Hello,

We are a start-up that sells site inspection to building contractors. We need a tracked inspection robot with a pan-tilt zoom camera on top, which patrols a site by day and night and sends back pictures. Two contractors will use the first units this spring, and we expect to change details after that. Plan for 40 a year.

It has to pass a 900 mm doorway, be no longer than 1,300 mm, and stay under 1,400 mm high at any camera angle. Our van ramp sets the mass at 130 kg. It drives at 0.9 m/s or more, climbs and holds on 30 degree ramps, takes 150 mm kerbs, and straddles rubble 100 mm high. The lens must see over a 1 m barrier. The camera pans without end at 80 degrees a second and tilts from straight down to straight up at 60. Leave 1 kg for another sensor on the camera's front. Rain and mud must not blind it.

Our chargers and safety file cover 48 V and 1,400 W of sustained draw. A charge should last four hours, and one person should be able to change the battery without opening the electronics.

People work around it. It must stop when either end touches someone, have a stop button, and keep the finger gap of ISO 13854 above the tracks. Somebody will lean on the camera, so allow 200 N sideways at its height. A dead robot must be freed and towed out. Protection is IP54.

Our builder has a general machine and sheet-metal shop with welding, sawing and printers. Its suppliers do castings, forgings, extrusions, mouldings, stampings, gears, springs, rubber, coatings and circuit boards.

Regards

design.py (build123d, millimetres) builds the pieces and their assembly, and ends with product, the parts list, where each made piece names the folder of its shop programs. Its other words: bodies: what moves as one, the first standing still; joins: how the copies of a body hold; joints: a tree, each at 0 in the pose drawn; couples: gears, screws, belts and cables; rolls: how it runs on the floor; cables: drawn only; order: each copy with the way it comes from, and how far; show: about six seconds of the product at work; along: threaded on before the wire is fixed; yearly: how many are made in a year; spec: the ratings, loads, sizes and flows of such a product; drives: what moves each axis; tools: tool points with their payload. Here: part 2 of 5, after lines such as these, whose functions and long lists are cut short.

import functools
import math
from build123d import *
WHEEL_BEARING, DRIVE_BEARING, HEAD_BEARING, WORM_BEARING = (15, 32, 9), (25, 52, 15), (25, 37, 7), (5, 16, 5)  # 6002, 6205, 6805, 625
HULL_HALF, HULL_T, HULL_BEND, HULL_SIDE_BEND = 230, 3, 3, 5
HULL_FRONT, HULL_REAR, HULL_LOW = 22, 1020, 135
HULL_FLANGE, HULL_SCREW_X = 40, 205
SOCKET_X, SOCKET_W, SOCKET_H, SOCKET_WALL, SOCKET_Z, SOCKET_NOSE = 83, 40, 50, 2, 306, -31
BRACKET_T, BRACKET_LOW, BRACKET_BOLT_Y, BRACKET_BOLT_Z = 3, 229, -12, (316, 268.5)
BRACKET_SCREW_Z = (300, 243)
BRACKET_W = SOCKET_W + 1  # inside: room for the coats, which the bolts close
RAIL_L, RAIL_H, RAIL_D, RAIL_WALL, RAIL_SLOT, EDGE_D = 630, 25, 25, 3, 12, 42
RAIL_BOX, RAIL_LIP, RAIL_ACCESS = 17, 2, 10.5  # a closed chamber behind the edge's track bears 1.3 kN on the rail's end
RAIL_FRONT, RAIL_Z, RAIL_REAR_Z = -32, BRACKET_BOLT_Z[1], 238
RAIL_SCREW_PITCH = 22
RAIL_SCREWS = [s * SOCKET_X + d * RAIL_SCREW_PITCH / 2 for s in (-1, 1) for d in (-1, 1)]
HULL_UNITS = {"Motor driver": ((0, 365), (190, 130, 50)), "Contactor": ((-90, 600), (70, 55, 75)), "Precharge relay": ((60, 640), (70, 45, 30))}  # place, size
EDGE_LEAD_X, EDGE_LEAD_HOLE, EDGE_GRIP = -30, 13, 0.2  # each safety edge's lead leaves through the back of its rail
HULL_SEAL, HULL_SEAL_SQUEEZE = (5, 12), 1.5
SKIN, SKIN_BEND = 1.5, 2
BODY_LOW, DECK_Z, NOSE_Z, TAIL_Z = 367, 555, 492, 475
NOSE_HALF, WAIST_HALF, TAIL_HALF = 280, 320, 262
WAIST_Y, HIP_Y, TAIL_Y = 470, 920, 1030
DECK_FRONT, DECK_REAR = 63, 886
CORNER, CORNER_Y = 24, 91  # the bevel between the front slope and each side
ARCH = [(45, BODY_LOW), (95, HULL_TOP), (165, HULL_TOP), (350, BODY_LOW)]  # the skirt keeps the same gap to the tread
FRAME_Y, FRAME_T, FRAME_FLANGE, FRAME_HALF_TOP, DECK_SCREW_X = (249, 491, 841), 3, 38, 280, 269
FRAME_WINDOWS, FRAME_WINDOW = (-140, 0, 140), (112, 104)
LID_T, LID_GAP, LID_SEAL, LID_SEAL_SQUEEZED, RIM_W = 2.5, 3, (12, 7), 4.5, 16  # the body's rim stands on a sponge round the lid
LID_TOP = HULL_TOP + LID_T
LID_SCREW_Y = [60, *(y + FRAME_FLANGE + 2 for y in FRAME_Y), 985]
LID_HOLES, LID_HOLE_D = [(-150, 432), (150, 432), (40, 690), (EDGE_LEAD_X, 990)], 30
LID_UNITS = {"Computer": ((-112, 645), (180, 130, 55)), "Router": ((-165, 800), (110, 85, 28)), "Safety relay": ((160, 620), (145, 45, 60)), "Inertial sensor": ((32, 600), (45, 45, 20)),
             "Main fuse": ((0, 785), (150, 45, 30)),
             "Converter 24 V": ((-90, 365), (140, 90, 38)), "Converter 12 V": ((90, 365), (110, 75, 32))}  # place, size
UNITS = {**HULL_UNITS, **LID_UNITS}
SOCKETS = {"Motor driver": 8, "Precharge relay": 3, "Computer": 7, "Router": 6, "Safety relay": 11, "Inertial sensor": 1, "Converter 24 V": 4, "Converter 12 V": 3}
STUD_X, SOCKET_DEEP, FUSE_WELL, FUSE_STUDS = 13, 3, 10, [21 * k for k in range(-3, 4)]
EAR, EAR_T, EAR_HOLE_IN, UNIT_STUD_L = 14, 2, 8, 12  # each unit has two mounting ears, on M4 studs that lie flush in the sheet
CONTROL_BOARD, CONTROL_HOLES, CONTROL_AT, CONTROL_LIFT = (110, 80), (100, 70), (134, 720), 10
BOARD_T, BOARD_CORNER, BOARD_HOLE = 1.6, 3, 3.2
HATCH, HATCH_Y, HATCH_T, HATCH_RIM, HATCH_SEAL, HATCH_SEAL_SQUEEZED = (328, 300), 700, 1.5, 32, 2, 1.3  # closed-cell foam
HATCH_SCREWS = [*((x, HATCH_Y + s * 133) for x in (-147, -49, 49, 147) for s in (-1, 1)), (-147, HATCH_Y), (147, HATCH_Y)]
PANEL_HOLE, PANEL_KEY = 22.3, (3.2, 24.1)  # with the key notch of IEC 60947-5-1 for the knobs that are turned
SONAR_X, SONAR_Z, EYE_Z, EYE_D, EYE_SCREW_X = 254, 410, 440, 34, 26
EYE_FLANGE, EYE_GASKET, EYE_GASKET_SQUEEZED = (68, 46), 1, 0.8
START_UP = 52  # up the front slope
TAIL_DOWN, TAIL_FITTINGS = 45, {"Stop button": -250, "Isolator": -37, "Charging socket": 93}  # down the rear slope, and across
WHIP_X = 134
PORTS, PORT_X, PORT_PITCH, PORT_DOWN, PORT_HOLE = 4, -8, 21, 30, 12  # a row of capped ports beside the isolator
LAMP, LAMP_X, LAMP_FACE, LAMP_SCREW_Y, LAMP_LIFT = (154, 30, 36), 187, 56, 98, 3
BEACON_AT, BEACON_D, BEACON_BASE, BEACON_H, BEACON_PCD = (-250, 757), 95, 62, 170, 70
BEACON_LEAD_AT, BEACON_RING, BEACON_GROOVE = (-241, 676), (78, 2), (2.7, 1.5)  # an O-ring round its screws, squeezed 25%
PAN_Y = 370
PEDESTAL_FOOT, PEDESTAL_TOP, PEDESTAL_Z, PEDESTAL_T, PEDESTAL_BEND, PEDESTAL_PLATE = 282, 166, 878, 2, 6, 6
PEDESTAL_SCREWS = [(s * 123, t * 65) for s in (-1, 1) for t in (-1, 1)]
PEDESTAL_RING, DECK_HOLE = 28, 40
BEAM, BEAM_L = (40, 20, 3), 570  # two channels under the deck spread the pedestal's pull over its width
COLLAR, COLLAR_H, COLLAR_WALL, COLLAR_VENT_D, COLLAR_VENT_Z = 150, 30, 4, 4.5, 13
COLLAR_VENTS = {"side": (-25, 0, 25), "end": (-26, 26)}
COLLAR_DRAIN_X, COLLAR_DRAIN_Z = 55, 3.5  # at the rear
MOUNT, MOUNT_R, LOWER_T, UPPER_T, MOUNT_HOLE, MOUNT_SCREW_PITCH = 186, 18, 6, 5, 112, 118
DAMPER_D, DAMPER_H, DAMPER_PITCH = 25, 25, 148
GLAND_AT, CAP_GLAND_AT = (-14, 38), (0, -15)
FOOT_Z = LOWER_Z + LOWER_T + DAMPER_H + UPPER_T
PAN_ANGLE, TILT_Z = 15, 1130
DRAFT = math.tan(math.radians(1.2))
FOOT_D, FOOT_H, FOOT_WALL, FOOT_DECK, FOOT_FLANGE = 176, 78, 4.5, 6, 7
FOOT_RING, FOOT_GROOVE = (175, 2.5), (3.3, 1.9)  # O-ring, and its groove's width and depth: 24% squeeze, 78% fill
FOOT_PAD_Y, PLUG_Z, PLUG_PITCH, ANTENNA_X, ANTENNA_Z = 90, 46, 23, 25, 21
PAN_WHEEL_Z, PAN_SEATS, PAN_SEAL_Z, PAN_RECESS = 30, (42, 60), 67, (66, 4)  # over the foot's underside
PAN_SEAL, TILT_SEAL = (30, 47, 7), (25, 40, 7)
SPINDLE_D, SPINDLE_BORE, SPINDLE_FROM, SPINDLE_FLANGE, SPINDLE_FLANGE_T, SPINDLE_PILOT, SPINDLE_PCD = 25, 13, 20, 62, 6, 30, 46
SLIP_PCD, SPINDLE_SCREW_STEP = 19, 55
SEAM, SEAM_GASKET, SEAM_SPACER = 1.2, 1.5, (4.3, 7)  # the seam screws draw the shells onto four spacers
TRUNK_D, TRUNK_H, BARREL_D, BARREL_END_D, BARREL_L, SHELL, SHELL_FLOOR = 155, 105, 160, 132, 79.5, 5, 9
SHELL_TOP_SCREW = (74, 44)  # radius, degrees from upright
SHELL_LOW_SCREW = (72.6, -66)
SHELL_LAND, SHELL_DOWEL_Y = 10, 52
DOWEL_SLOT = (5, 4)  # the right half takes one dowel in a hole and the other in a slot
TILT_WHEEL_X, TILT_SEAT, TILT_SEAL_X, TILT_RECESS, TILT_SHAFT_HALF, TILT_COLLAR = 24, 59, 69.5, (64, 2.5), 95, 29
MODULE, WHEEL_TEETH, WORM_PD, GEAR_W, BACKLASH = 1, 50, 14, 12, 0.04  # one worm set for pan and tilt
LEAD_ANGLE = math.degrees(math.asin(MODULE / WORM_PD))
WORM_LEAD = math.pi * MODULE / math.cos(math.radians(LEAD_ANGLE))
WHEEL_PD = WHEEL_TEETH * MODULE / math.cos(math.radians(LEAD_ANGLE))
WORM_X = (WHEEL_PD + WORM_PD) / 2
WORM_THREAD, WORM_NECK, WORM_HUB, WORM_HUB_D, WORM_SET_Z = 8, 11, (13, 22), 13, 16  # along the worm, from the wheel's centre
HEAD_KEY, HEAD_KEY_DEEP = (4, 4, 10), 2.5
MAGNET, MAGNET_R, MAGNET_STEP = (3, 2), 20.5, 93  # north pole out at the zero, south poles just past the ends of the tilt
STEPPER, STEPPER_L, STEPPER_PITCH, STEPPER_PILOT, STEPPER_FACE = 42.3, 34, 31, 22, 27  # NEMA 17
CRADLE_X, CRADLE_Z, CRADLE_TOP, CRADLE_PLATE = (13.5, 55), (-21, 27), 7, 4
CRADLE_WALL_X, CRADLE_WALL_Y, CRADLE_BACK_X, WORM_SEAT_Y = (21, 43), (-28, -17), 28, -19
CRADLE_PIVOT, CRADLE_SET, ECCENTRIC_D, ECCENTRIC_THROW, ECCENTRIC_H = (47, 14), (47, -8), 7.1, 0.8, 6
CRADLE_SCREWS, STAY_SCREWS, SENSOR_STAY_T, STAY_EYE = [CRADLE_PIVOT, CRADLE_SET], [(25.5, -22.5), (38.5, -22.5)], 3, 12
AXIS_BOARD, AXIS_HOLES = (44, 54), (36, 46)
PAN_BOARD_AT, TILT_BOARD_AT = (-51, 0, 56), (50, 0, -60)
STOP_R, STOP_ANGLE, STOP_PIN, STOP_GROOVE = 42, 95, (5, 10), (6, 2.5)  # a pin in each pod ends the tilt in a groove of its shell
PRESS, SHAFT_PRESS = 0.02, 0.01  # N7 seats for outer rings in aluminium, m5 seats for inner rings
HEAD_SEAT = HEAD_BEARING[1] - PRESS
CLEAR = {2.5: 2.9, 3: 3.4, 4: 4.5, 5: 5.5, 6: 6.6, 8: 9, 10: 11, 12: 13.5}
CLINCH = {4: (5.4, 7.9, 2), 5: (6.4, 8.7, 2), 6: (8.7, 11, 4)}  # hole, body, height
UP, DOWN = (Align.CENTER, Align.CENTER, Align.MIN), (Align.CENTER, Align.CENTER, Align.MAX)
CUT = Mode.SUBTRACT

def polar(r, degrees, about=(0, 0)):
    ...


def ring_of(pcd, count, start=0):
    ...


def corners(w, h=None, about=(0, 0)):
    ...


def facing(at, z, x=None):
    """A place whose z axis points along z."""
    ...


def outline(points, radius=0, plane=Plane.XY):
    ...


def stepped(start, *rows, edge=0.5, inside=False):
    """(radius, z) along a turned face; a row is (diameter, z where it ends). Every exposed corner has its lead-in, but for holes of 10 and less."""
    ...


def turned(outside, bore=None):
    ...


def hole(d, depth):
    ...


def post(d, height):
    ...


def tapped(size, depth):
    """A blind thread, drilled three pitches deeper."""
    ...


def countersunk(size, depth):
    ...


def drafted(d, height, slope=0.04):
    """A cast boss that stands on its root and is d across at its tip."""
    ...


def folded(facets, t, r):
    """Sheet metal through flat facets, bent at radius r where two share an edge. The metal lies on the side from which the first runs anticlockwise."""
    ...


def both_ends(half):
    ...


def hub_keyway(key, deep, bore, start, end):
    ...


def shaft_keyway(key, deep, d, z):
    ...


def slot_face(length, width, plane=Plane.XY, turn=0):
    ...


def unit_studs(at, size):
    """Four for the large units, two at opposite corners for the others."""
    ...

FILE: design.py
def make_bumper_bracket():
    """The web lies on the hull's front, at y = 0."""
    w, nose, top = BRACKET_W / 2, SOCKET_NOSE - HULL_FRONT, SOCKET_Z + SOCKET_H / 2
    line = [(-w, nose), (-w, -BRACKET_T), (w, -BRACKET_T), (w, nose)]
    with BuildPart() as part:
        folded([[(*a, BRACKET_LOW), (*a, top), (*b, top), (*b, BRACKET_LOW)] for a, b in zip(line, line[1:])], BRACKET_T, BRACKET_T)
        with Locations(*[facing((0, 0, z), (0, 1, 0)) for z in BRACKET_SCREW_Z]):
            hole(CLEAR[6], BRACKET_T)
        for z, d in (*((z, CLEAR[8]) for z in BRACKET_BOLT_Z), (sum(BRACKET_BOLT_Z) / 2, 5)):
            with Locations(facing((w + BRACKET_T, BRACKET_BOLT_Y - HULL_FRONT, z), (1, 0, 0))):
                hole(d, BRACKET_W + 2 * BRACKET_T)
    return part.part


SOCKET_BACK = HULL_FRONT - 2 * BRACKET_T - 1
SOCKET_L, ARM_L, ARM_TAP = SOCKET_BACK - SOCKET_NOSE, SOCKET_BACK - RAIL_FRONT, 11


def make_socket():
    """z runs forward, y up."""
    with BuildPart() as part:
        with BuildSketch():
            RectangleRounded(SOCKET_W, SOCKET_H, 2 * SOCKET_WALL)
            RectangleRounded(SOCKET_W - 2 * SOCKET_WALL, SOCKET_H - 2 * SOCKET_WALL, SOCKET_WALL, mode=CUT)
        extrude(amount=SOCKET_L)
        with Locations(facing((SOCKET_W / 2, BRACKET_BOLT_Z[0] - SOCKET_Z, SOCKET_BACK - BRACKET_BOLT_Y), (1, 0, 0))):
            hole(CLEAR[8], SOCKET_W)
    return part.part


def make_bumper_arm():
    with BuildPart() as part:
        Box(SOCKET_W, RAIL_H, ARM_L, align=UP)
        with Locations(facing((SOCKET_W / 2, 0, SOCKET_BACK - BRACKET_BOLT_Y), (1, 0, 0))):
            hole(CLEAR[8], SOCKET_W)
        with Locations(*[(s * RAIL_SCREW_PITCH / 2, 0, ARM_L) for s in (-1, 1)]):
            tapped(5, ARM_TAP)
    return part.part


def mirrored(half):
    return half + [(-a, b) for a, b in half[::-1]]


RAIL_IN = RAIL_H / 2 - RAIL_WALL
RAIL_SECTION = mirrored([(RAIL_H / 2, 0), (RAIL_H / 2, RAIL_D), (RAIL_SLOT / 2, RAIL_D), (RAIL_SLOT / 2, RAIL_D - RAIL_LIP), (RAIL_IN, RAIL_D - RAIL_LIP), (RAIL_IN, RAIL_BOX)])
RAIL_CHAMBER = mirrored([(RAIL_IN, RAIL_WALL), (RAIL_IN, RAIL_BOX - RAIL_LIP)])


def make_bumper_rail():
    """Along x; z runs away from the hull."""
    with BuildPart() as part:
        extrude(outline(RAIL_SECTION, plane=Plane.YZ), RAIL_L / 2, both=True)
        extrude(outline(RAIL_CHAMBER, plane=Plane.YZ), RAIL_L / 2, both=True, mode=CUT)
        with Locations(*[(x, 0, RAIL_BOX) for x in (*RAIL_SCREWS, EDGE_LEAD_X)]):
            hole(RAIL_ACCESS, RAIL_LIP)
            hole(CLEAR[5], RAIL_BOX)
        with Locations((EDGE_LEAD_X, 0, RAIL_WALL)):
            hole(EDGE_LEAD_HOLE, RAIL_WALL)
    return part.part


def make_safety_edge():
    h, foot, neck = RAIL_H / 2, RAIL_IN + EDGE_GRIP, RAIL_SLOT / 2
    ribs = [p for z in (RAIL_D + 3, RAIL_D + 8) for p in ((h, z), (h - 1, z + 1), (h, z + 2))]
    with BuildPart() as part:
        with BuildSketch(Plane.YZ):
            add(outline(mirrored([(foot, RAIL_BOX), (foot, RAIL_D - RAIL_LIP), (neck, RAIL_D - RAIL_LIP), (neck, RAIL_D), (h, RAIL_D), *ribs, (h - 0.5, EDGE_D - 4), (h - 5, EDGE_D)])))
            with Locations((0, (RAIL_D + EDGE_D) / 2)):
                RectangleRounded(15, 9, 3, mode=CUT)  # the switching chamber
        extrude(amount=RAIL_L / 2, both=True)
    return part.part


def sockets_of(name):
    (w, d, h), count = UNITS[name][1], SOCKETS[name]
    return [((k - (count - 1) / 2) * min(22, (w - 9) // count), -d / 2, h / 2 - 2) for k in range(count)]


def ears(size):
    Box(size[0] + 2 * EAR, size[1], EAR_T, align=UP)
    with Locations(*[(*p, EAR_T) for p in unit_studs((0, 0), size)]):
        hole(CLEAR[4], EAR_T)


def make_boxed_unit(name, fins=0):
    """A bought box with mounting ears, a row of keyed sockets on its front and cooling fins if it has them."""
    w, d, h = size = UNITS[name][1]
    with BuildPart() as part:
        Box(w, d, h, align=UP)
        fillet(part.edges().filter_by(Axis.Z), 3)
        if fins:
            with Locations((0, 0, h)), GridLocations(w / (fins + 1), 1, fins, 1):
                Box(w / (fins + 1) * 0.6, d, 6, align=DOWN, mode=CUT)
        with Locations(*sockets_of(name)):
            Box(11, 2 * SOCKET_DEEP, 9, mode=CUT)
            Box(3, 2 * SOCKET_DEEP, 6, align=UP, mode=CUT)
        ears(size)
    return part.part


def make_contactor():
    w, d, h = HULL_UNITS["Contactor"][1]
    with BuildPart() as part:
        Box(w, d, 10, align=UP)
        post(d - 3, h - 12)
        with Locations((-STUD_X, 0, h - 12), (STUD_X, 0, h - 12)):
            post(8, 12)
        ears((w, d))
    return part.part


def make_main_fuse():
    """Under the hatch; each terminal lies in a well, out of a finger's or a spanner's reach."""
    w, d, h = LID_UNITS["Main fuse"][1]
    with BuildPart() as part:
        Box(w, d, h, align=UP)
        with Locations(*[(x, 0, h) for x in FUSE_STUDS]):
            hole(11, FUSE_WELL)
        ears((w, d))
    return part.part


# ================================================================ body
def body_half(y):
    """The half width inside the skin."""
    line = [(SKIN, NOSE_HALF), (WAIST_Y, WAIST_HALF), (HIP_Y, WAIST_HALF), (TAIL_Y - SKIN, TAIL_HALF)]
    (a, p), (b, q) = next((pair for pair in zip(line, line[1:]) if y <= pair[1][0]), line[-2:])
    return p + (q - p) * (y - a) / (b - a) - SKIN


UNDER_DECK, NOSE_Y, STERN_Y = DECK_Z - SKIN, SKIN, TAIL_Y - SKIN
FRONT_SLOPE = math.degrees(math.atan2(UNDER_DECK - NOSE_Z, DECK_FRONT - NOSE_Y))
REAR_SLOPE = math.degrees(math.atan2(UNDER_DECK - TAIL_Z, STERN_Y - DECK_REAR))
HIP_Z = UNDER_DECK - (HIP_Y - DECK_REAR) * math.tan(math.radians(REAR_SLOPE))


def bevel():
    """The corners of the left bevel: low and high on the side, high and low on the slope."""
    low, high, brow = Vector(body_half(NOSE_Y), NOSE_Y, NOSE_Z - CORNER), Vector(body_half(CORNER_Y), CORNER_Y, UNDER_DECK), Vector(body_half(NOSE_Y) - CORNER, NOSE_Y, NOSE_Z)
    n = (high - low).cross(brow - low)
    return [tuple(p) for p in (low, high, Vector(low.X - (n.Y * (DECK_FRONT - low.Y) + n.Z * (UNDER_DECK - low.Z)) / n.X, DECK_FRONT, UNDER_DECK), brow)]


def on_front(x, z):
    return facing((x, 0, z), (0, -1, 0))


def on_tail(x, down=TAIL_DOWN):
    return Pos(x, DECK_REAR, UNDER_DECK) * Rot(-REAR_SLOPE, 0, 0) * Pos(0, down, SKIN)


START_AT = Pos(0, NOSE_Y, NOSE_Z) * Rot(FRONT_SLOPE, 0, 0) * Pos(0, START_UP, SKIN)
PANEL_AT = [on_front(-SONAR_X, SONAR_Z), on_front(SONAR_X, SONAR_Z), START_AT, *map(on_tail, TAIL_FITTINGS.values())]
PORT_AT = [on_tail(PORT_X + k * PORT_PITCH, PORT_DOWN) for k in range(PORTS)]
DECK_SCREWS = [(s * DECK_SCREW_X, y) for y in FRAME_Y[::2] for s in (-1, 1)]
BEACON_SCREWS = [polar(BEACON_PCD / 2, a, BEACON_AT) for a in (0, 120, 240)]
LAMP_SCREWS = [(s * LAMP_X, LAMP_SCREW_Y) for s in (-1, 1)]
LAMP_LEADS = [(s * LAMP_X - 25, LAMP_SCREW_Y + 8) for s in (-1, 1)]


def panel_key(play, mode=Mode.ADD):
    Box(PANEL_KEY[0] - 2 * play, PANEL_KEY[1] - PANEL_HOLE / 2 - play, SKIN - play, align=(Align.CENTER, Align.MIN, Align.MAX), mode=mode)


def make_body_top():
    low, high, crest, brow = bevel()
    at = lambda y, z: (body_half(y), y, z)
    across = lambda *left: [*left, *[(-x, y, z) for x, y, z in left[::-1]]]
    with BuildPart() as part:
        folded([across(at(NOSE_Y, BODY_LOW), low, brow), across(brow, crest), across(crest, high, at(WAIST_Y, UNDER_DECK), at(DECK_REAR, UNDER_DECK)),
                across(at(DECK_REAR, UNDER_DECK), at(HIP_Y, HIP_Z), at(STERN_Y, TAIL_Z)), across(at(STERN_Y, TAIL_Z), at(STERN_Y, BODY_LOW))], SKIN, SKIN_BEND)
        with BuildSketch(Plane.XY.offset(DECK_Z)):
            with Locations((0, HATCH_Y)):
                RectangleRounded(HATCH[0] - 2 * HATCH_RIM, HATCH[1] - 2 * HATCH_RIM, 10)
            for d, spots in ((CLINCH[4][0], HATCH_SCREWS), (CLEAR[6], DECK_SCREWS + LAMP_SCREWS), (CLEAR[4], BEACON_SCREWS), (8, [BEACON_LEAD_AT, *LAMP_LEADS]),
                             (CLEAR[6], [(x, PAN_Y + y) for x, y in PEDESTAL_SCREWS]), (DECK_HOLE, [(0, PAN_Y)])):
                with Locations(*spots):
                    Circle(d / 2)
        extrude(amount=-SKIN, mode=CUT)
        for d, spots in ((PANEL_HOLE, PANEL_AT), (EYE_D + 0.6, [on_front(0, EYE_Z)]), (CLEAR[4], [on_front(s * EYE_SCREW_X, EYE_Z) for s in (-1, 1)]), (6.5, [on_tail(WHIP_X)]), (PORT_HOLE, PORT_AT)):
            with Locations(*spots):
                hole(d, SKIN)
        with Locations(*[on_tail(TAIL_FITTINGS[name]) for name in ("Stop button", "Isolator")]):
            panel_key(0, CUT)
    return part.part


def body_side(s):
    low, high, crest, brow = bevel()
    at = lambda y, z: (body_half(y), y, z)
    facets = [[at(NOSE_Y, BODY_LOW), *(at(*p) for p in ARCH), at(WAIST_Y, BODY_LOW), at(WAIST_Y, UNDER_DECK), high, low], [low, high, crest, brow],
              [at(WAIST_Y, BODY_LOW), at(HIP_Y, BODY_LOW), at(HIP_Y, HIP_Z), at(DECK_REAR, UNDER_DECK), at(WAIST_Y, UNDER_DECK)],
              [at(HIP_Y, BODY_LOW), at(STERN_Y, BODY_LOW), at(STERN_Y, TAIL_Z), at(HIP_Y, HIP_Z)]]
    with BuildPart() as part:
        folded([[(s * x, y, z) for x, y, z in f][::s] for f in facets], SKIN, SKIN_BEND)
    return part.part


def make_left_body_side():
    return body_side(1)


def make_right_body_side():
    return body_side(-1)


def lid_outline(gap):
    return mirrored([(body_half(y) - gap, y) for y in (NOSE_Y + gap, WAIST_Y, HIP_Y, STERN_Y - gap)])


def make_body_rim():
    """The left half of a flange inside the skirt, welded in a jig that sets it from the deck. It keeps the skirt straight and bears on the lid seal."""
    with BuildPart() as part:
        with BuildSketch():
            add(outline(lid_outline(0), SKIN_BEND + 0.5))
            add(outline(lid_outline(RIM_W), 4), mode=CUT)
            split(bisect_by=Plane.YZ)
        extrude(amount=SKIN / 2, both=True)
    return part.part


def make_lid_seal():
    with BuildPart() as part:
        extrude(outline(lid_outline(LID_GAP), 4), LID_SEAL[1] / 2, both=True)
        extrude(outline(lid_outline(LID_GAP + LID_SEAL[0]), 4), LID_SEAL[1] / 2, both=True, mode=CUT)
    return part.part


def make_hull_seal():
    """A strip under the lid, which closes round the top of the hull."""
    w, d = 2 * (HULL_HALF - HULL_SEAL_SQUEEZE), HULL_REAR - HULL_FRONT - 2 * HULL_SEAL_SQUEEZE
    with BuildPart() as part:
        with BuildSketch():
            Rectangle(w + 2 * HULL_SEAL[0], d + 2 * HULL_SEAL[0])
            Rectangle(w, d, mode=CUT)
        extrude(amount=-HULL_SEAL[1])
    return part.part


def make_hull_lid():
    """Closes the hull and the underside of the body. It carries the electronics, and lifts off with them and the deck frames to free the motors."""
    with BuildPart() as part:
        with BuildSketch():
            add(outline(lid_outline(LID_GAP), 4))
            for d, spots in ((CLEAR[6], [(s * HULL_SCREW_X, y) for s in (-1, 1) for y in LID_SCREW_Y]), (LID_HOLE_D, LID_HOLES), (CLEAR[3], corners(*CONTROL_HOLES, CONTROL_AT)),
                             (4, [p for at, size in LID_UNITS.values() for p in unit_studs(at, size)])):
                with Locations(*spots):
                    Circle(d / 2, mode=CUT)
        extrude(amount=LID_T)
    return part.part


def make_deck_frame():
    """A Z section across the body, about the line of its deck screws."""
    web, top, low, knee = FRAME_FLANGE / 2, UNDER_DECK, LID_TOP + FRAME_T, LID_TOP + 40
    with BuildPart() as part:
        folded([[(x, web, z) for x, z in mirrored([(HULL_HALF, low), (HULL_HALF, knee), (FRAME_HALF_TOP, top - 30), (FRAME_HALF_TOP, top)])],
                [(x, y, top) for x, y in mirrored([(FRAME_HALF_TOP, web), (FRAME_HALF_TOP, -web)])],
                [(x, y, low) for x, y in mirrored([(HULL_HALF, web), (HULL_HALF, web + FRAME_FLANGE)])]], FRAME_T, 4)
        with BuildSketch(Plane.XZ.offset(-web)):
            with Locations(*[(x, (top + low) / 2) for x in FRAME_WINDOWS]):
                RectangleRounded(*FRAME_WINDOW, 20)
        extrude(amount=FRAME_T, mode=CUT)
        with Locations(*[(s * DECK_SCREW_X, 0, top) for s in (-1, 1)]):
            hole(CLINCH[6][0], FRAME_T)
        with Locations(*[(x, -web, top) for x, y in HATCH_SCREWS if y > HATCH_Y]):
            Box(14, 34, FRAME_T, align=DOWN, mode=CUT)  # clears the hatch's nuts
        with Locations(*[(s * HULL_SCREW_X, FRAME_FLANGE + 2, low) for s in (-1, 1)]):
            hole(CLEAR[6], FRAME_T)
    return part.part


def hatch_face(rim=0):
    with BuildSketch() as sketch:
        RectangleRounded(*HATCH, 12)
        if rim:
            RectangleRounded(HATCH[0] - 2 * rim, HATCH[1] - 2 * rim, 10, mode=CUT)
        with Locations(*[(x, y - HATCH_Y) for x, y in HATCH_SCREWS]):
            Circle(CLEAR[4] / 2, mode=CUT)
    return sketch.sketch


def make_hatch():
    with BuildPart() as part:
        extrude(hatch_face(), HATCH_T)
    return part.part


def make_hatch_gasket():
    with BuildPart() as part:
        extrude(hatch_face(HATCH_RIM), HATCH_SEAL)
    return part.part


# ---------------------------------------------------------------- bought fittings; the panel's face is z = 0
def panel_fitting(behind, *front):
    with BuildPart() as part:
        turned(stepped(-behind, (20, -14), (22, 0), *front, edge=0.4))
    return part.part


def make_sonar():
    return panel_fitting(24, (27, 2), (20, 2.8))


def make_start_button():
    return panel_fitting(34, (36, 3), (27, 5))


def make_stop_button():
    with BuildPart() as part:
        add(panel_fitting(47, (29.5, 11), (20, 20), (30, 38)))
        panel_key(0.1)
    return part.part


def make_isolator():
    with BuildPart() as part:
        add(panel_fitting(50, (44, 12), (30, 20)))
        panel_key(0.1)
        with Locations((0, 0, 20)):
            Box(50, 14, 14, align=UP)
    return part.part


def make_charging_socket():
    return panel_fitting(30, (36, 4), (46, 28))


def make_panel_nut():
    with BuildPart() as part:
        with BuildSketch():
            RegularPolygon(13, 6, major_radius=False)
            Circle(11, mode=CUT)
        extrude(amount=5)
    return part.part


def make_port_cap():
    with BuildPart() as part:
        turned(stepped(-SKIN - 2, (PORT_HOLE + 2, -SKIN), (PORT_HOLE, 0), (17, 5), edge=0), stepped(-SKIN - 2, (PORT_HOLE - 3, 2), (0, 5), edge=0))
        fillet(part.faces().sort_by(Axis.Z)[-1].edges(), 1.5)
    return part.part


def make_whip():
    with BuildPart() as part:
        turned(stepped(-10, (6, 0), (11, 16), edge=0.4))
        with Locations(Pos(0, 0, 16) * Rot(REAR_SLOPE, 0, 0)):
            Sphere(5)
            Cone(4, 3, 52, align=UP)
    return part.part


EYE_SEAT = -SKIN - EYE_GASKET_SQUEEZED


def make_front_camera():
    with BuildPart() as part:
        turned(stepped(-34, (36, EYE_SEAT), (EYE_D, 1.5), edge=0.3), stepped(-34, (0, -3), (16, -1), (27, 1.5), edge=0))
        extrude(slot_face(*EYE_FLANGE, Plane.XY.offset(EYE_SEAT)), -8)
        with Locations(*[(s * EYE_SCREW_X, 0, EYE_SEAT) for s in (-1, 1)]):
            hole(4, 7)
    return part.part


def make_camera_gasket():
    with BuildPart() as part:
        with BuildSketch():
            SlotOverall(*EYE_FLANGE)
            Circle(EYE_D / 2 + 0.3, mode=CUT)
            with Locations(*[(s * EYE_SCREW_X, 0) for s in (-1, 1)]):
                Circle(CLEAR[4] / 2, mode=CUT)
        extrude(amount=EYE_GASKET / 2, both=True)
    return part.part


LAMP_BACK = LAMP_FACE - LAMP_SCREW_Y + 16  # the light bar's own origin is its screw, on the deck
LAMP_WINDOW = Plane((0, LAMP_FACE - LAMP_SCREW_Y, LAMP_LIFT + LAMP[2] / 2), x_dir=(1, 0, 0), z_dir=(0, -1, 0))


def make_light_bar():
    w, d, h = LAMP
    with BuildPart() as part:
        with BuildSketch(LAMP_WINDOW):
            RectangleRounded(w, h, 4)
        extrude(amount=-16)
        for depth, inset, lip in ((10, 1, 0), (1, 0, 2)):
            with BuildSketch(LAMP_WINDOW.offset(-inset)):
                RectangleRounded(w - 10 - lip, h - 11 - lip, 2)
            extrude(amount=-depth, mode=CUT)
        for k in (*range(6), *range(10, 16)):  # the bracket stands in a gap between the fins
            fin = [(LAMP_BACK, LAMP_LIFT), (LAMP_BACK + d - 16, LAMP_LIFT + 4), (LAMP_BACK + d - 16, LAMP_LIFT + h - 3), (LAMP_BACK, LAMP_LIFT + h)]
            extrude(outline(fin, plane=Plane.YZ.offset((k - 7.5) * 9.6 - 1.5)), 3)
        with Locations((0, LAMP_BACK, LAMP_LIFT + 10)):
            Box(32, 10, 14, align=(Align.CENTER, Align.MIN, Align.MIN))
        for x in (-16, 13):  # the swivel bracket
            extrude(outline([(LAMP_BACK + 6, 0), (10, 0), (6, h - 4), (LAMP_BACK + 12, h + 3)], 3, Plane.YZ.offset(x)), 3)
        Box(28, 16, 3, align=UP)
        hexagon(10, 8)  # weld nut
        Cylinder(3, 8, align=UP, mode=CUT)
    return part.part


def make_light_reflector():
    with BuildPart() as part:
        with BuildSketch(LAMP_WINDOW.offset(-3)):
            RectangleRounded(LAMP[0] - 10, LAMP[2] - 11, 2)
        extrude(amount=-8)
        with Locations(LAMP_WINDOW.offset(-3)), GridLocations(23, 1, 6, 1):
            Cone(3, 10.5, 7, align=DOWN, mode=CUT)
    return part.part


def make_light_lens():
    with BuildPart() as part:
        with BuildSketch(LAMP_WINDOW.offset(-1)):
            RectangleRounded(LAMP[0] - 10, LAMP[2] - 11, 2)
        extrude(amount=-2)
    return part.part


def make_beacon_base():
    with BuildPart() as part:
        turned([(BEACON_D / 2 - 4, 0), (BEACON_D / 2 - 4, 5), (BEACON_D / 2, 5), (BEACON_D / 2, BEACON_BASE), (22, BEACON_BASE), (22, BEACON_H - 35)])
        with Locations(*ring_of(BEACON_PCD, 3)):
            Cylinder(2, 10, align=UP, mode=CUT)
        with BuildSketch():
            Circle((sum(BEACON_RING) + BEACON_GROOVE[0]) / 2)
            Circle((sum(BEACON_RING) - BEACON_GROOVE[0]) / 2, mode=CUT)
        extrude(amount=BEACON_GROOVE[1], mode=CUT)
    return part.part


def make_beacon_dome():
    r = BEACON_D / 2
    with BuildPart() as part:
        with BuildSketch(Plane.XZ) as section:
            Polygon((0, BEACON_H), (r - 2, BEACON_H), (r + 1, BEACON_BASE + 10), (r + 3, BEACON_BASE + 10), (r + 3, BEACON_BASE), (r - 2, BEACON_BASE), (r - 4.5, BEACON_H - 2.5), (0, BEACON_H - 2.5), align=None)
            for x, radius in ((r - 2, 22), (r - 4.5, 19.5)):
                fillet([v for v in section.vertices() if abs(v.X - x) < 0.01 and v.Y > BEACON_H - 3], radius)
        revolve(axis=Axis.Z)
    return part.part


# ================================================================ pedestal and head mount
def pedestal_half(z):
    """The half width inside the sheet, so high over the deck."""
    return (PEDESTAL_FOOT + (PEDESTAL_TOP - PEDESTAL_FOOT) * z / (PEDESTAL_Z - DECK_Z)) / 2 - PEDESTAL_T


def make_pedestal_half():
    h = PEDESTAL_Z - DECK_Z
    a, b = pedestal_half(0), pedestal_half(h)
    line = [(-1, 0), (-1, -1), (1, -1), (1, 0)]
    with BuildPart() as part:
        folded([[(p[0] * a, p[1] * a, 0), (q[0] * a, q[1] * a, 0), (q[0] * b, q[1] * b, h), (p[0] * b, p[1] * b, h)] for p, q in zip(line, line[1:])], PEDESTAL_T, PEDESTAL_BEND)
    return part.part


def make_pedestal_ring():
    side = 2 * pedestal_half(PEDESTAL_PLATE)
    with BuildPart() as part:
        with BuildSketch():
            RectangleRounded(side, side, PEDESTAL_BEND + 1)
            RectangleRounded(side - 2 * PEDESTAL_RING, side - PEDESTAL_RING, 15, mode=CUT)
            with Locations(*PEDESTAL_SCREWS):
                Circle(3, mode=CUT)
        extrude(amount=PEDESTAL_PLATE)
    return part.part


BEAM_SECTION = mirrored([(BEAM[0] / 2, 0), (BEAM[0] / 2, -BEAM[1]), (BEAM[0] / 2 - BEAM[2], -BEAM[1]), (BEAM[0] / 2 - BEAM[2], -BEAM[2])])


def make_deck_beam():
    with BuildPart() as part:
        extrude(outline(BEAM_SECTION, plane=Plane.YZ), BEAM_L / 2, both=True)
        with Locations(*[(x, 0) for x, y in PEDESTAL_SCREWS[::2]]):
            hole(CLEAR[6], BEAM[2])
    return part.part


def make_pedestal_cap():
    side = 2 * pedestal_half(PEDESTAL_Z - DECK_Z)
    with BuildPart() as part:
        with BuildSketch():
            RectangleRounded(side, side, PEDESTAL_BEND + 1)
            with Locations(CAP_GLAND_AT):
                Circle(8, mode=CUT)  # M16 x 1.5
            with Locations(*corners(MOUNT_SCREW_PITCH)):
                Circle(3, mode=CUT)
        extrude(amount=PEDESTAL_PLATE)
    return part.part


COLLAR_HOLES = [(Rot(0, 0, 90 * k) * facing((x, -COLLAR / 2, COLLAR_VENT_Z), (0, -1, 0))) for k in range(4) for x in COLLAR_VENTS["side" if k % 2 else "end"]]
COLLAR_HOLES += [facing((s * COLLAR_DRAIN_X, COLLAR / 2, COLLAR_DRAIN_Z), (0, 1, 0)) for s in (-1, 1)]


def make_mount_collar():
    with BuildPart() as part:
        with BuildSketch():
            Rectangle(COLLAR, COLLAR)
            Rectangle(COLLAR - 2 * COLLAR_WALL, COLLAR - 2 * COLLAR_WALL, mode=CUT)
        extrude(amount=COLLAR_H)
        with Locations(*COLLAR_HOLES):
            hole(COLLAR_VENT_D, COLLAR_WALL)
    return part.part


def make_lower_mount_plate():
    with BuildPart() as part:
        with BuildSketch():
            RectangleRounded(MOUNT, MOUNT, MOUNT_R)
            Circle(MOUNT_HOLE / 2, mode=CUT)
            with Locations(*corners(MOUNT_SCREW_PITCH)):
                Circle(CLEAR[6] / 2, mode=CUT)
        extrude(amount=LOWER_T)
        with Locations(*[facing((*p, 0), (0, 0, -1)) for p in corners(DAMPER_PITCH)]):
            countersunk(6, LOWER_T)
    return part.part


def make_upper_mount_plate():
    with BuildPart() as part:
        with BuildSketch():
            RectangleRounded(MOUNT, MOUNT, MOUNT_R)
            with Locations(*corners(DAMPER_PITCH)):
                Circle(CLEAR[6] / 2, mode=CUT)
            with Locations(GLAND_AT):
                Circle(8, mode=CUT)  # M16 x 1.5
        extrude(amount=UPPER_T)
    return part.part


def make_damper():
    with BuildPart() as part:
        Cylinder(DAMPER_D / 2, DAMPER_H)
        with both_ends(DAMPER_H / 2):
            hole(6, 8)
    return part.part


# ================================================================ head: foot and pan spindle, z from the foot's underside
FOOT_TOP_R = FOOT_D / 2 - DRAFT * (FOOT_H - FOOT_FLANGE)
PAN_CRADLE_Z = PAN_WHEEL_Z + CRADLE_Z[1]
PAN_BOARD_SCREWS = corners(*AXIS_HOLES, PAN_BOARD_AT[:2])
CRADLE_TAP, BOARD_TAP, SEAT_LAND = 9, 7, 34
FOOT_PADS = [(PLUG_PITCH + 13, PLUG_Z + 18), (2 * ANTENNA_X + 16, ANTENNA_Z + 8)]  # for the connector and the antennas: width, height
PLUG_D, PAD_DEEP = 20, 18


def foot_casting(stock=0):  # inside corners that the pattern maker fillets are drawn sharp
    """As it leaves the sand, with so much stock on the faces that are machined."""
    r, inner, ceiling, top = FOOT_D / 2, FOOT_D / 2 - FOOT_WALL, FOOT_H - FOOT_DECK, FOOT_H + stock
    with BuildPart() as part:
        with BuildSketch(Plane.XY.offset(-stock)):
            RectangleRounded(MOUNT + 0.05 * stock, MOUNT + 0.05 * stock, MOUNT_R + 0.025 * stock)
        extrude(amount=FOOT_FLANGE + stock, taper=1.43)
        with BuildSketch(Plane.XZ) as drum:
            Polygon((0, 0), (r + DRAFT * FOOT_FLANGE, 0), (FOOT_TOP_R, FOOT_H - 3), (FOOT_TOP_R - 3, FOOT_H), *([(FOOT_TOP_R - 3 - stock, top)] if stock else []), (0, top), align=None)
        revolve(axis=Axis.Z)
        for w, h in FOOT_PADS:
            for z in (FOOT_FLANGE - 1, h):
                with BuildSketch(Plane.XY.offset(z)):
                    with Locations((0, -FOOT_PAD_Y - stock * (1.35 - 0.009 * z))):
                        Rectangle(w + 2 * DRAFT * (h - z), 20, align=(Align.CENTER, Align.MIN))
            loft(ruled=True)
        with BuildSketch(Plane.XZ) as room:
            Polygon((0, -stock), (inner + DRAFT * stock, -stock), (inner - DRAFT * ceiling, ceiling), (35, ceiling), (25, PAN_SEATS[1] - 2), (24.5, PAN_SEATS[0] - stock), (0, PAN_SEATS[0] - stock), align=None)
            fillet([v for v in room.vertices() if v.Y > PAN_SEATS[1] - 3], 4)
        revolve(axis=Axis.Z, mode=CUT)
        for spots, d, z in ((CRADLE_SCREWS, 11, PAN_CRADLE_Z), (PAN_BOARD_SCREWS, 8, PAN_BOARD_AT[2])):
            with Locations(*[facing((*p, ceiling + 1), (0, 0, -1)) for p in spots]):
                drafted(d + 0.08 * -stock, ceiling + 1 - z + stock)
    return part.part


FOOT_BORE = stepped(PAN_SEATS[0], (HEAD_SEAT, PAN_SEATS[0] + HEAD_BEARING[2]), (SEAT_LAND, PAN_SEATS[1]), (HEAD_SEAT, PAN_SEAL_Z), (PAN_SEAL[1], FOOT_H - PAN_RECESS[1]), (PAN_RECESS[0], FOOT_H), edge=0.4, inside=True)


def on_pad(x, z):
    return facing((x, -FOOT_PAD_Y, z), (0, -1, 0))


def make_head_foot():
    with BuildPart() as part:
        add(foot_casting())
        revolve(outline([(0, PAN_SEATS[0]), *FOOT_BORE, (0, FOOT_H)], plane=Plane.XZ), Axis.Z, mode=CUT)
        with Locations(*[(*p, FOOT_FLANGE) for p in corners(DAMPER_PITCH)]):
            hole(CLEAR[6], FOOT_FLANGE)
        with BuildSketch():
            Circle((sum(FOOT_RING) + FOOT_GROOVE[0]) / 2)
            Circle((sum(FOOT_RING) - FOOT_GROOVE[0]) / 2, mode=CUT)
        extrude(amount=FOOT_GROOVE[1], mode=CUT)
        with Locations(*[facing((*p, PAN_CRADLE_Z), (0, 0, -1)) for p in CRADLE_SCREWS]):
            tapped(5, CRADLE_TAP)
        with Locations(*[facing((*p, PAN_BOARD_AT[2]), (0, 0, -1)) for p in PAN_BOARD_SCREWS]):
            tapped(3, BOARD_TAP)
        with Locations(on_pad(0, PLUG_Z)):
            hole(PLUG_D, PAD_DEEP)
            with Locations(*corners(PLUG_PITCH)):
                hole(3, PAD_DEEP)
        with Locations(*[on_pad(s * ANTENNA_X, ANTENNA_Z) for s in (-1, 1)]):
            hole(6, PAD_DEEP)
    return part.part


TRUNK_Z = TILT_Z - TRUNK_H - FOOT_Z
CLIP_D, CLIP_W, CLIP_T = 23.9, 1.3, 1.2  # DIN 471 25 x 1.2
CLIP_GROOVE = (CLIP_D, PAN_WHEEL_Z - GEAR_W / 2 - CLIP_W, PAN_WHEEL_Z - GEAR_W / 2)
SPINDLE_PROFILE = (stepped(SPINDLE_FROM, (SPINDLE_D - 0.03, PAN_SEATS[0]), (SPINDLE_D + SHAFT_PRESS, PAN_SEAL_Z), (PAN_SEAL[0], TRUNK_Z - SPINDLE_FLANGE_T), (SPINDLE_FLANGE, TRUNK_Z), (SPINDLE_PILOT - 0.1, TRUNK_Z + 6)),
                   stepped(SPINDLE_FROM, (SPINDLE_BORE, TRUNK_Z + 6), inside=True))
SLIP_TAP = 5
SPINDLE_SCREWS = [polar(SPINDLE_PCD / 2, k * SPINDLE_SCREW_STEP) for k in (-1, 0, 1)]  # all in the left shell, so that the right one comes off in place


def outer_groove(d, start, end):
    revolve(outline([(d / 2, start), (d, start), (d, end), (d / 2, end)], plane=Plane.XZ), Axis.Z, mode=CUT)


def make_pan_spindle():
    with BuildPart() as part:
        turned(*SPINDLE_PROFILE)
        outer_groove(*CLIP_GROOVE)
        shaft_keyway(HEAD_KEY, HEAD_KEY_DEEP, SPINDLE_D, PAN_WHEEL_Z)
        with Locations(*[facing((*p, TRUNK_Z - SPINDLE_FLANGE_T), (0, 0, -1)) for p in SPINDLE_SCREWS]):
            countersunk(5, SPINDLE_FLANGE_T)
        with Locations(*[facing((*p, SPINDLE_FROM), (0, 0, -1)) for p in ring_of(SLIP_PCD, 3, 60)]):
            tapped(2.5, SLIP_TAP)
    return part.part


def sleeve_profile(length):
    return stepped(0, (28.6, length), edge=0.3), stepped(0, (SPINDLE_D + 0.1, length), edge=0.3, inside=True)

TILT_END_PLAY = 0.2
PAN_SLEEVE, TILT_SLEEVE = PAN_SEATS[0] - PAN_WHEEL_Z - GEAR_W / 2, TILT_SEAT - TILT_WHEEL_X - GEAR_W / 2 - TILT_END_PLAY


def make_pan_sleeve():
    with BuildPart() as part:
        turned(*sleeve_profile(PAN_SLEEVE))
    return part.part


def make_tilt_sleeve():
    with BuildPart() as part:
        turned(*sleeve_profile(TILT_SLEEVE))
    return part.part


def make_slip_ring():
    """The half that turns with the spindle; z = 0 is the spindle's end."""
    with BuildPart() as part:
        turned(stepped(-2.5, (25, 0), (12.5, 24), edge=0.3), stepped(-2.5, (8.1, 4), (10.6, 12), (0, 24), edge=0))
        with Locations(*ring_of(SLIP_PCD, 3, 60)):
            hole(CLEAR[2.5], 2.5)
    return part.part


def make_slip_ring_stem():
    """Its leads leave under the sensor stay, which keeps them from all that turns."""
    with BuildPart() as part:
        turned(stepped(0.5 - SPINDLE_FROM, (8, 4.1), (10.5, 11.9), edge=0.4))
    return part.part


def make_head_connector():
    with BuildPart() as part:
        with BuildSketch():
            RectangleRounded(PLUG_PITCH + 7, PLUG_PITCH + 7, 3)
            with Locations(*corners(PLUG_PITCH)):
                Circle(CLEAR[3] / 2, mode=CUT)
        extrude(amount=3)
        turned(stepped(-14, (19.6, 0), (22, 7), (25, 17)), stepped(-14, (0, 10), (19, 17), edge=0))
        with Locations((0, 0, 10)):
            post(16, 6)
        with Locations((0, 0, 16), *[(*p, 16) for p in ring_of(11, 6)]):  # sockets, so that nothing live is bare
            hole(1.5, 5)
    return part.part


ANTENNA_OUT = 25


def antenna(*rod):
    """The base screws into the pad along z; the rod hangs from the knuckle toward -y. A row is (length, width, thickness)."""
    with BuildPart() as part:
        turned(stepped(-12, (6, 0), (13, ANTENNA_OUT - 5), (10, ANTENNA_OUT), edge=0.5))
        with Locations((0, 0, ANTENNA_OUT)):
            Sphere(6.6)
        for y, w, t in rod:
            with BuildSketch(Plane((0, -y, ANTENNA_OUT), x_dir=(1, 0, 0), z_dir=(0, -1, 0))):
                Ellipse(w / 2, t / 2)
        loft(ruled=True)
    return part.part


def make_thin_antenna():
    return antenna((0, 12, 12), (45, 12, 12), (182, 6, 6))


def make_flat_antenna():
    return antenna((0, 12, 12), (36, 12, 12), (46, 20, 11), (154, 18, 9), (161, 10, 6))


# ================================================================ worm drive, the same for pan and tilt: the wheel turns about z, the worm lies along y
WHEEL_BLANK = (stepped(-GEAR_W / 2, (WHEEL_PD + 2 * MODULE, GEAR_W / 2), edge=0), stepped(-GEAR_W / 2, (SPINDLE_D, GEAR_W / 2), edge=0.3, inside=True))

MAGNET_AT = [polar(MAGNET_R, k * MAGNET_STEP - 90) for k in (-1, 0, 1)]


def wheel_teeth():
    pressure = math.atan(math.tan(math.radians(20)) / math.cos(math.radians(LEAD_ANGLE)))
    base, root, tip = WHEEL_PD / 2 * math.cos(pressure), WHEEL_PD / 2 - 1.25 * MODULE, WHEEL_PD / 2 + MODULE
    involute = lambda a: math.tan(a) - a
    half = lambda r: math.degrees(math.pi / 2 / WHEEL_TEETH - BACKLASH / WHEEL_PD + involute(pressure) - involute(math.acos(base / r)))
    edges, step = [], 360 / WHEEL_TEETH
    for k in range(WHEEL_TEETH):
        rise, fall = ([polar(r, k * step + s * half(r)) for r in (root, (root + tip) / 2, tip)] for s in (-1, 1))
        edges += [Edge.make_three_point_arc(*rise), Edge.make_line(rise[2], fall[2]), Edge.make_three_point_arc(*fall[::-1]), Edge.make_line(fall[0], polar(root, (k + 1) * step - half(root)))]
    return Face(Wire(edges))


def make_worm_wheel():  # hobbed straight across, without a throat
    twist = math.degrees(GEAR_W * math.tan(math.radians(LEAD_ANGLE)) / (WHEEL_PD / 2))
    with BuildPart() as part:
        add(Solid.extrude_linear_with_rotation(Pos(0, 0, -GEAR_W / 2) * Rot(0, 0, -twist / 2) * wheel_teeth(), (0, 0, 0), (0, 0, GEAR_W), twist))
        revolve(outline([(0, -GEAR_W / 2), *WHEEL_BLANK[1], (0, GEAR_W / 2)], plane=Plane.XZ), Axis.Z, mode=CUT)
        hub_keyway(HEAD_KEY, HEAD_KEY_DEEP, SPINDLE_D, -GEAR_W / 2, GEAR_W / 2)
        with Locations(*[facing((*p, -GEAR_W / 2), (0, 0, -1)) for p in MAGNET_AT]):
            hole(MAGNET[0] + 0.1, MAGNET[1])
    return part.part


WORM_JOURNAL = (WORM_SEAT_Y - WORM_BEARING[2], WORM_SEAT_Y)
WORM_END, WORM_BORE_FROM = WORM_JOURNAL[0] - 4, 2
WORM_D = WORM_PD + 2 * MODULE
WORM_PROFILE = stepped(WORM_END, (5, WORM_JOURNAL[1]), (8, -WORM_HUB[0]), (WORM_NECK, -WORM_THREAD), (WORM_D, WORM_HUB[0] - 1), (WORM_HUB_D, WORM_HUB[1]), edge=0.3)
WORM_RELIEF = (WORM_NECK, WORM_THREAD, WORM_HUB[0])
WORM_ROOT = WORM_PD / 2 - 1.25 * MODULE
WORM_TIP = WORM_LEAD / 2 - 2.5 * MODULE * math.tan(math.radians(20))  # the width of the groove's floor


def make_worm():
    """Single start, right hand; z runs toward the motor."""
    deep, start = 2.25 * MODULE + 0.3, -3.5 * WORM_LEAD
    wide = WORM_TIP / 2 + deep * math.tan(math.radians(20))
    section = outline([(WORM_ROOT, start - WORM_TIP / 2), (WORM_ROOT + deep, start - wide), (WORM_ROOT + deep, start + wide), (WORM_ROOT, start + WORM_TIP / 2)], plane=Plane.XZ)
    groove = Solid.sweep(section.face(), Wire([Edge.make_helix(WORM_LEAD, WORM_LEAD, WORM_ROOT, (0, 0, start))]), is_frenet=True)
    with BuildPart() as blank:
        turned(WORM_PROFILE)
        outer_groove(*WORM_RELIEF)
    with BuildPart() as part:
        with Locations(Rot(0, 0, 90)):
            add(blank.part)
        for k in range(7):
            add(Pos(0, 0, k * WORM_LEAD) * groove, mode=CUT)
        with Locations((0, 0, WORM_HUB[1])):
            hole(5, WORM_HUB[1] - WORM_BORE_FROM)
        with Locations(facing((WORM_HUB_D / 2, 0, WORM_SET_Z), (1, 0, 0))):
            hole(3, WORM_HUB_D / 2)
    return part.part


CRADLE_PLAN = [(CRADLE_X[0], STEPPER_FACE), (CRADLE_X[0], STEPPER_FACE - CRADLE_PLATE), (CRADLE_BACK_X, STEPPER_FACE - CRADLE_PLATE), (CRADLE_BACK_X, CRADLE_WALL_Y[1]), (CRADLE_WALL_X[0], CRADLE_WALL_Y[1]),
               (CRADLE_WALL_X[0], CRADLE_WALL_Y[0]), (CRADLE_X[1], CRADLE_WALL_Y[0]), (CRADLE_X[1], STEPPER_FACE)]
CRADLE_GROOVE = (16.8, WORM_JOURNAL[0] - 1.1, WORM_JOURNAL[0])  # DIN 472 16 x 1
CRADLE_FILLET, CRADLE_WAY, CRADLE_SEAT, SENSOR_TAP = 6.5, 13.5, WORM_BEARING[1] - 0.015, 6
STEPPER_SCREWS = corners(STEPPER_PITCH, about=(WORM_X, 0))


def cradle_plan():
    with BuildSketch() as sketch:
        add(outline(CRADLE_PLAN))
        fillet([v for v in sketch.vertices() if abs(v.X - CRADLE_BACK_X) < 0.01], CRADLE_FILLET)
    return sketch.sketch


def cradle_legs():
    """The motor's plate and the bearing's wall."""
    with BuildSketch() as sketch:
        with Locations((CRADLE_X[0], STEPPER_FACE)):
            Rectangle(CRADLE_X[1] - CRADLE_X[0], CRADLE_PLATE, align=(Align.MIN, Align.MAX))
        with Locations((CRADLE_WALL_X[0], CRADLE_WALL_Y[0])):
            Rectangle(CRADLE_WALL_X[1] - CRADLE_WALL_X[0], CRADLE_WALL_Y[1] - CRADLE_WALL_Y[0], align=Align.MIN)
    return sketch.sketch


CRADLE_PIVOT_AT = facing((*CRADLE_PIVOT, CRADLE_Z[1] - CRADLE_TOP), (0, 0, -1))


def cradle_slot():
    return slot_face(ECCENTRIC_D + 2 * ECCENTRIC_THROW + 0.2, ECCENTRIC_D + 0.02, Plane((*CRADLE_SET, CRADLE_Z[1])), 90)


def make_cradle_eccentric():
    """The hexagon stands on z = 0."""
    with BuildPart() as part:
        hexagon(10, ECCENTRIC_H)
        Cylinder(ECCENTRIC_D / 2, 2.5, align=DOWN)
        with Locations((0, ECCENTRIC_THROW, ECCENTRIC_H)):
            hole(5.05, ECCENTRIC_H + 2.5)
    return part.part


def make_worm_cradle():
    with BuildPart() as part:
        extrude(Pos(0, 0, CRADLE_Z[1]) * cradle_plan(), -CRADLE_TOP)
        extrude(Pos(0, 0, CRADLE_Z[0]) * cradle_legs(), CRADLE_Z[1] - CRADLE_Z[0])
        with Locations(CRADLE_PIVOT_AT):
            countersunk(5, CRADLE_TOP)
        extrude(cradle_slot(), -CRADLE_TOP, mode=CUT)
        with Locations(facing((WORM_X, STEPPER_FACE, 0), (0, 1, 0))):
            hole(STEPPER_PILOT + 0.1, CRADLE_PLATE)
        with Locations(*[facing((x, STEPPER_FACE, z), (0, 1, 0)) for x, z in STEPPER_SCREWS]):
            hole(CLEAR[3], CRADLE_PLATE)
        with Locations(facing((WORM_X, CRADLE_WALL_Y[0], 0), (0, -1, 0))):
            hole(CRADLE_WAY, CRADLE_WALL_Y[1] - CRADLE_WALL_Y[0])
            hole(CRADLE_SEAT, WORM_SEAT_Y - CRADLE_WALL_Y[0])
        with Locations(facing((WORM_X, CRADLE_GROOVE[1], 0), (0, -1, 0))):
            hole(CRADLE_GROOVE[0], CRADLE_GROOVE[2] - CRADLE_GROOVE[1])
        with Locations(*[facing((*p, CRADLE_Z[0]), (0, 0, -1)) for p in STAY_SCREWS]):
            tapped(3, SENSOR_TAP)
    return part.part


def make_stepper():
    with BuildPart() as part:
        for start, end, corner in ((0, 8, 3), (8, STEPPER_L - 9, 4.5), (STEPPER_L - 9, STEPPER_L, 3)):
            with BuildSketch(Plane.XY.offset(-start)) as face:
                Rectangle(STEPPER, STEPPER)
                chamfer(face.vertices(), corner)
            extrude(amount=start - end)
        post(STEPPER_PILOT, 2)
        with Locations((0, 0, 2)):
            hole(5.1, STEPPER_L - 2)
        with Locations(*corners(STEPPER_PITCH)):
            hole(3, 4.5)
    return part.part


def make_stepper_shaft():
    with BuildPart() as part:
        turned(stepped(4.1 - STEPPER_L, (4.98, 24), edge=0.3))
        with Locations((2, 0, 24)):
            Box(1, 5, 15, align=(Align.MIN, Align.CENTER, Align.MAX), mode=CUT)
    return part.part


def sensor_stay(slip_ring):
    y = STAY_SCREWS[0][1]
    with BuildPart() as part:
        with BuildSketch():
            with Locations((-5, CRADLE_WALL_Y[0])):
                RectangleRounded(CRADLE_WALL_X[1] + 5, 12, 2, align=Align.MIN)
            if slip_ring:
                with Locations((0, y / 2)):
                    SlotCenterToCenter(-y, 22, rotation=90)
                Circle((STAY_EYE - 0.4) / 2, mode=CUT)  # grips the rubber bush
            with Locations(*STAY_SCREWS, (0, -MAGNET_R - 1)):
                Circle(CLEAR[3] / 2, mode=CUT)
        extrude(amount=-SENSOR_STAY_T)
    return part.part


def make_pan_sensor_stay():
    return sensor_stay(True)


def make_tilt_sensor_stay():
    return sensor_stay(False)


def make_hall_switch():
    with BuildPart() as part:
        Box(10, 8, -CRADLE_Z[0] - GEAR_W / 2 - 2, align=UP)
        with Locations(Rot(180, 0, 0)):
            hole(3, 7)
    return part.part


def board(size, holes):
    with BuildPart() as part:
        with BuildSketch():
            RectangleRounded(*size, BOARD_CORNER)
            with Locations(*corners(*holes)):
                Circle(BOARD_HOLE / 2, mode=CUT)
        extrude(amount=BOARD_T)
    return part.part


def make_axis_board():
    return board(AXIS_BOARD, AXIS_HOLES)


def make_control_board():
    return board(CONTROL_BOARD, CONTROL_HOLES)


# ================================================================ turning housing: the tilt axis is x, the seam's middle x = 0
SEAM_X = SEAM / 2
SHELL_SCREWS = [*(polar(SHELL_TOP_SCREW[0], 90 + s * SHELL_TOP_SCREW[1]) for s in (-1, 1)), *((s * SHELL_LOW_SCREW[0], SHELL_LOW_SCREW[1]) for s in (-1, 1))]
SHELL_DOWELS = [(s * SHELL_DOWEL_Y, SHELL_FLOOR / 2 - TRUNK_H) for s in (-1, 1)]
TILT_CRADLE_X = TILT_WHEEL_X + CRADLE_Z[1]
TILT_CRADLE_SCREWS = [(-x, -y) for x, y in CRADLE_SCREWS]
TILT_BOARD_SCREWS = corners(*AXIS_HOLES[::-1], TILT_BOARD_AT[1:])
SHELL_RIB_D, SCALLOP_D, DOWEL_DEEP, SHELL_TAP = 16, 11, 8, 11


def barrel_r(x):
    return (BARREL_D + (BARREL_END_D - BARREL_D) * x / BARREL_L) / 2


def across_seam(x, *spots, way=1):
    return Locations(*[facing((x, *p), (way, 0, 0)) for p in spots])


@functools.cache
def shell_body(wall=0, stock=0):
    """Trunk and barrel as one body, or the room inside them."""
    start, end = SEAM_X - stock - bool(wall), BARREL_L - wall + stock * (not wall)
    with BuildPart() as part:
        with across_seam(-12, (0, 0)):
            Cone(barrel_r(-12) - wall, barrel_r(110) - wall, 122, align=UP, rotation=(0, 0, 90))
        Cylinder(TRUNK_D / 2 - wall, TRUNK_H + 10, align=DOWN, rotation=(0, 0, 180))
        with Locations((-11, 0, 0)):
            Box(200, 400, 400, align=(Align.MIN, Align.CENTER, Align.CENTER), mode=Mode.INTERSECT)
        if not wall:
            fillet([e for e in part.edges() if e.geom_type == GeomType.BSPLINE and e.center().Z < -5], 8)
        low = (lambda x: SHELL_FLOOR + 0.025 * x) if wall else (lambda x: stock * (0.01 * x - 1.6))
        extrude(outline([(start, low(start) - TRUNK_H), (end, low(end) - TRUNK_H), (end, 100), (start, 100)], plane=Plane.XZ), 100, both=True, mode=Mode.INTERSECT)
    return part.part


def shell_casting(bosses, boss_d, boss_x, stock=0):  # inside corners that the pattern maker fillets are drawn sharp
    outer, seam = shell_body(0, stock), SEAM_X - stock
    with BuildPart() as inside:
        with across_seam(BARREL_L - 2, *SHELL_SCREWS, way=-1):
            drafted(SHELL_RIB_D + 0.04 * -stock, BARREL_L - 2 - seam, 0.02)
        with across_seam(BARREL_L - 2, *bosses, way=-1):
            drafted(boss_d + 0.08 * -stock, BARREL_L - 2 - boss_x + stock)
        with across_seam(BARREL_L - 2, (0, 0), way=-1):
            drafted(48 + 0.3 * -stock, BARREL_L - 2 - TILT_SEAT + stock, 0.15)
    with BuildPart() as part:
        add(outer)
        add(shell_body(SHELL, stock) - inside.part, mode=CUT)
    return part.part


LEFT_BOSSES, RIGHT_BOSSES = (TILT_CRADLE_SCREWS, 11, TILT_CRADLE_X), (TILT_BOARD_SCREWS, 8, TILT_BOARD_AT[0])
SHELL_BORE = stepped(TILT_SEAT, (HEAD_SEAT, TILT_SEAT + HEAD_BEARING[2]), (SEAT_LAND, TILT_SEAL_X), (TILT_SEAL[1], BARREL_L - TILT_RECESS[1]), (TILT_RECESS[0], BARREL_L), edge=0.4, inside=True)


def stop_groove():
    with BuildSketch(Plane.YZ.offset(BARREL_L)) as sketch:
        with BuildLine() as way:
            CenterArc((0, 0), STOP_R, 180 - STOP_ANGLE, 2 * STOP_ANGLE)
        SlotArc(way.line.edge(), STOP_GROOVE[0])
    return sketch.sketch


def dowel_slot():
    with BuildSketch(Plane.YZ.offset(SEAM_X)) as sketch:
        with Locations(SHELL_DOWELS[1]):
            SlotOverall(*DOWEL_SLOT)
    return sketch.sketch
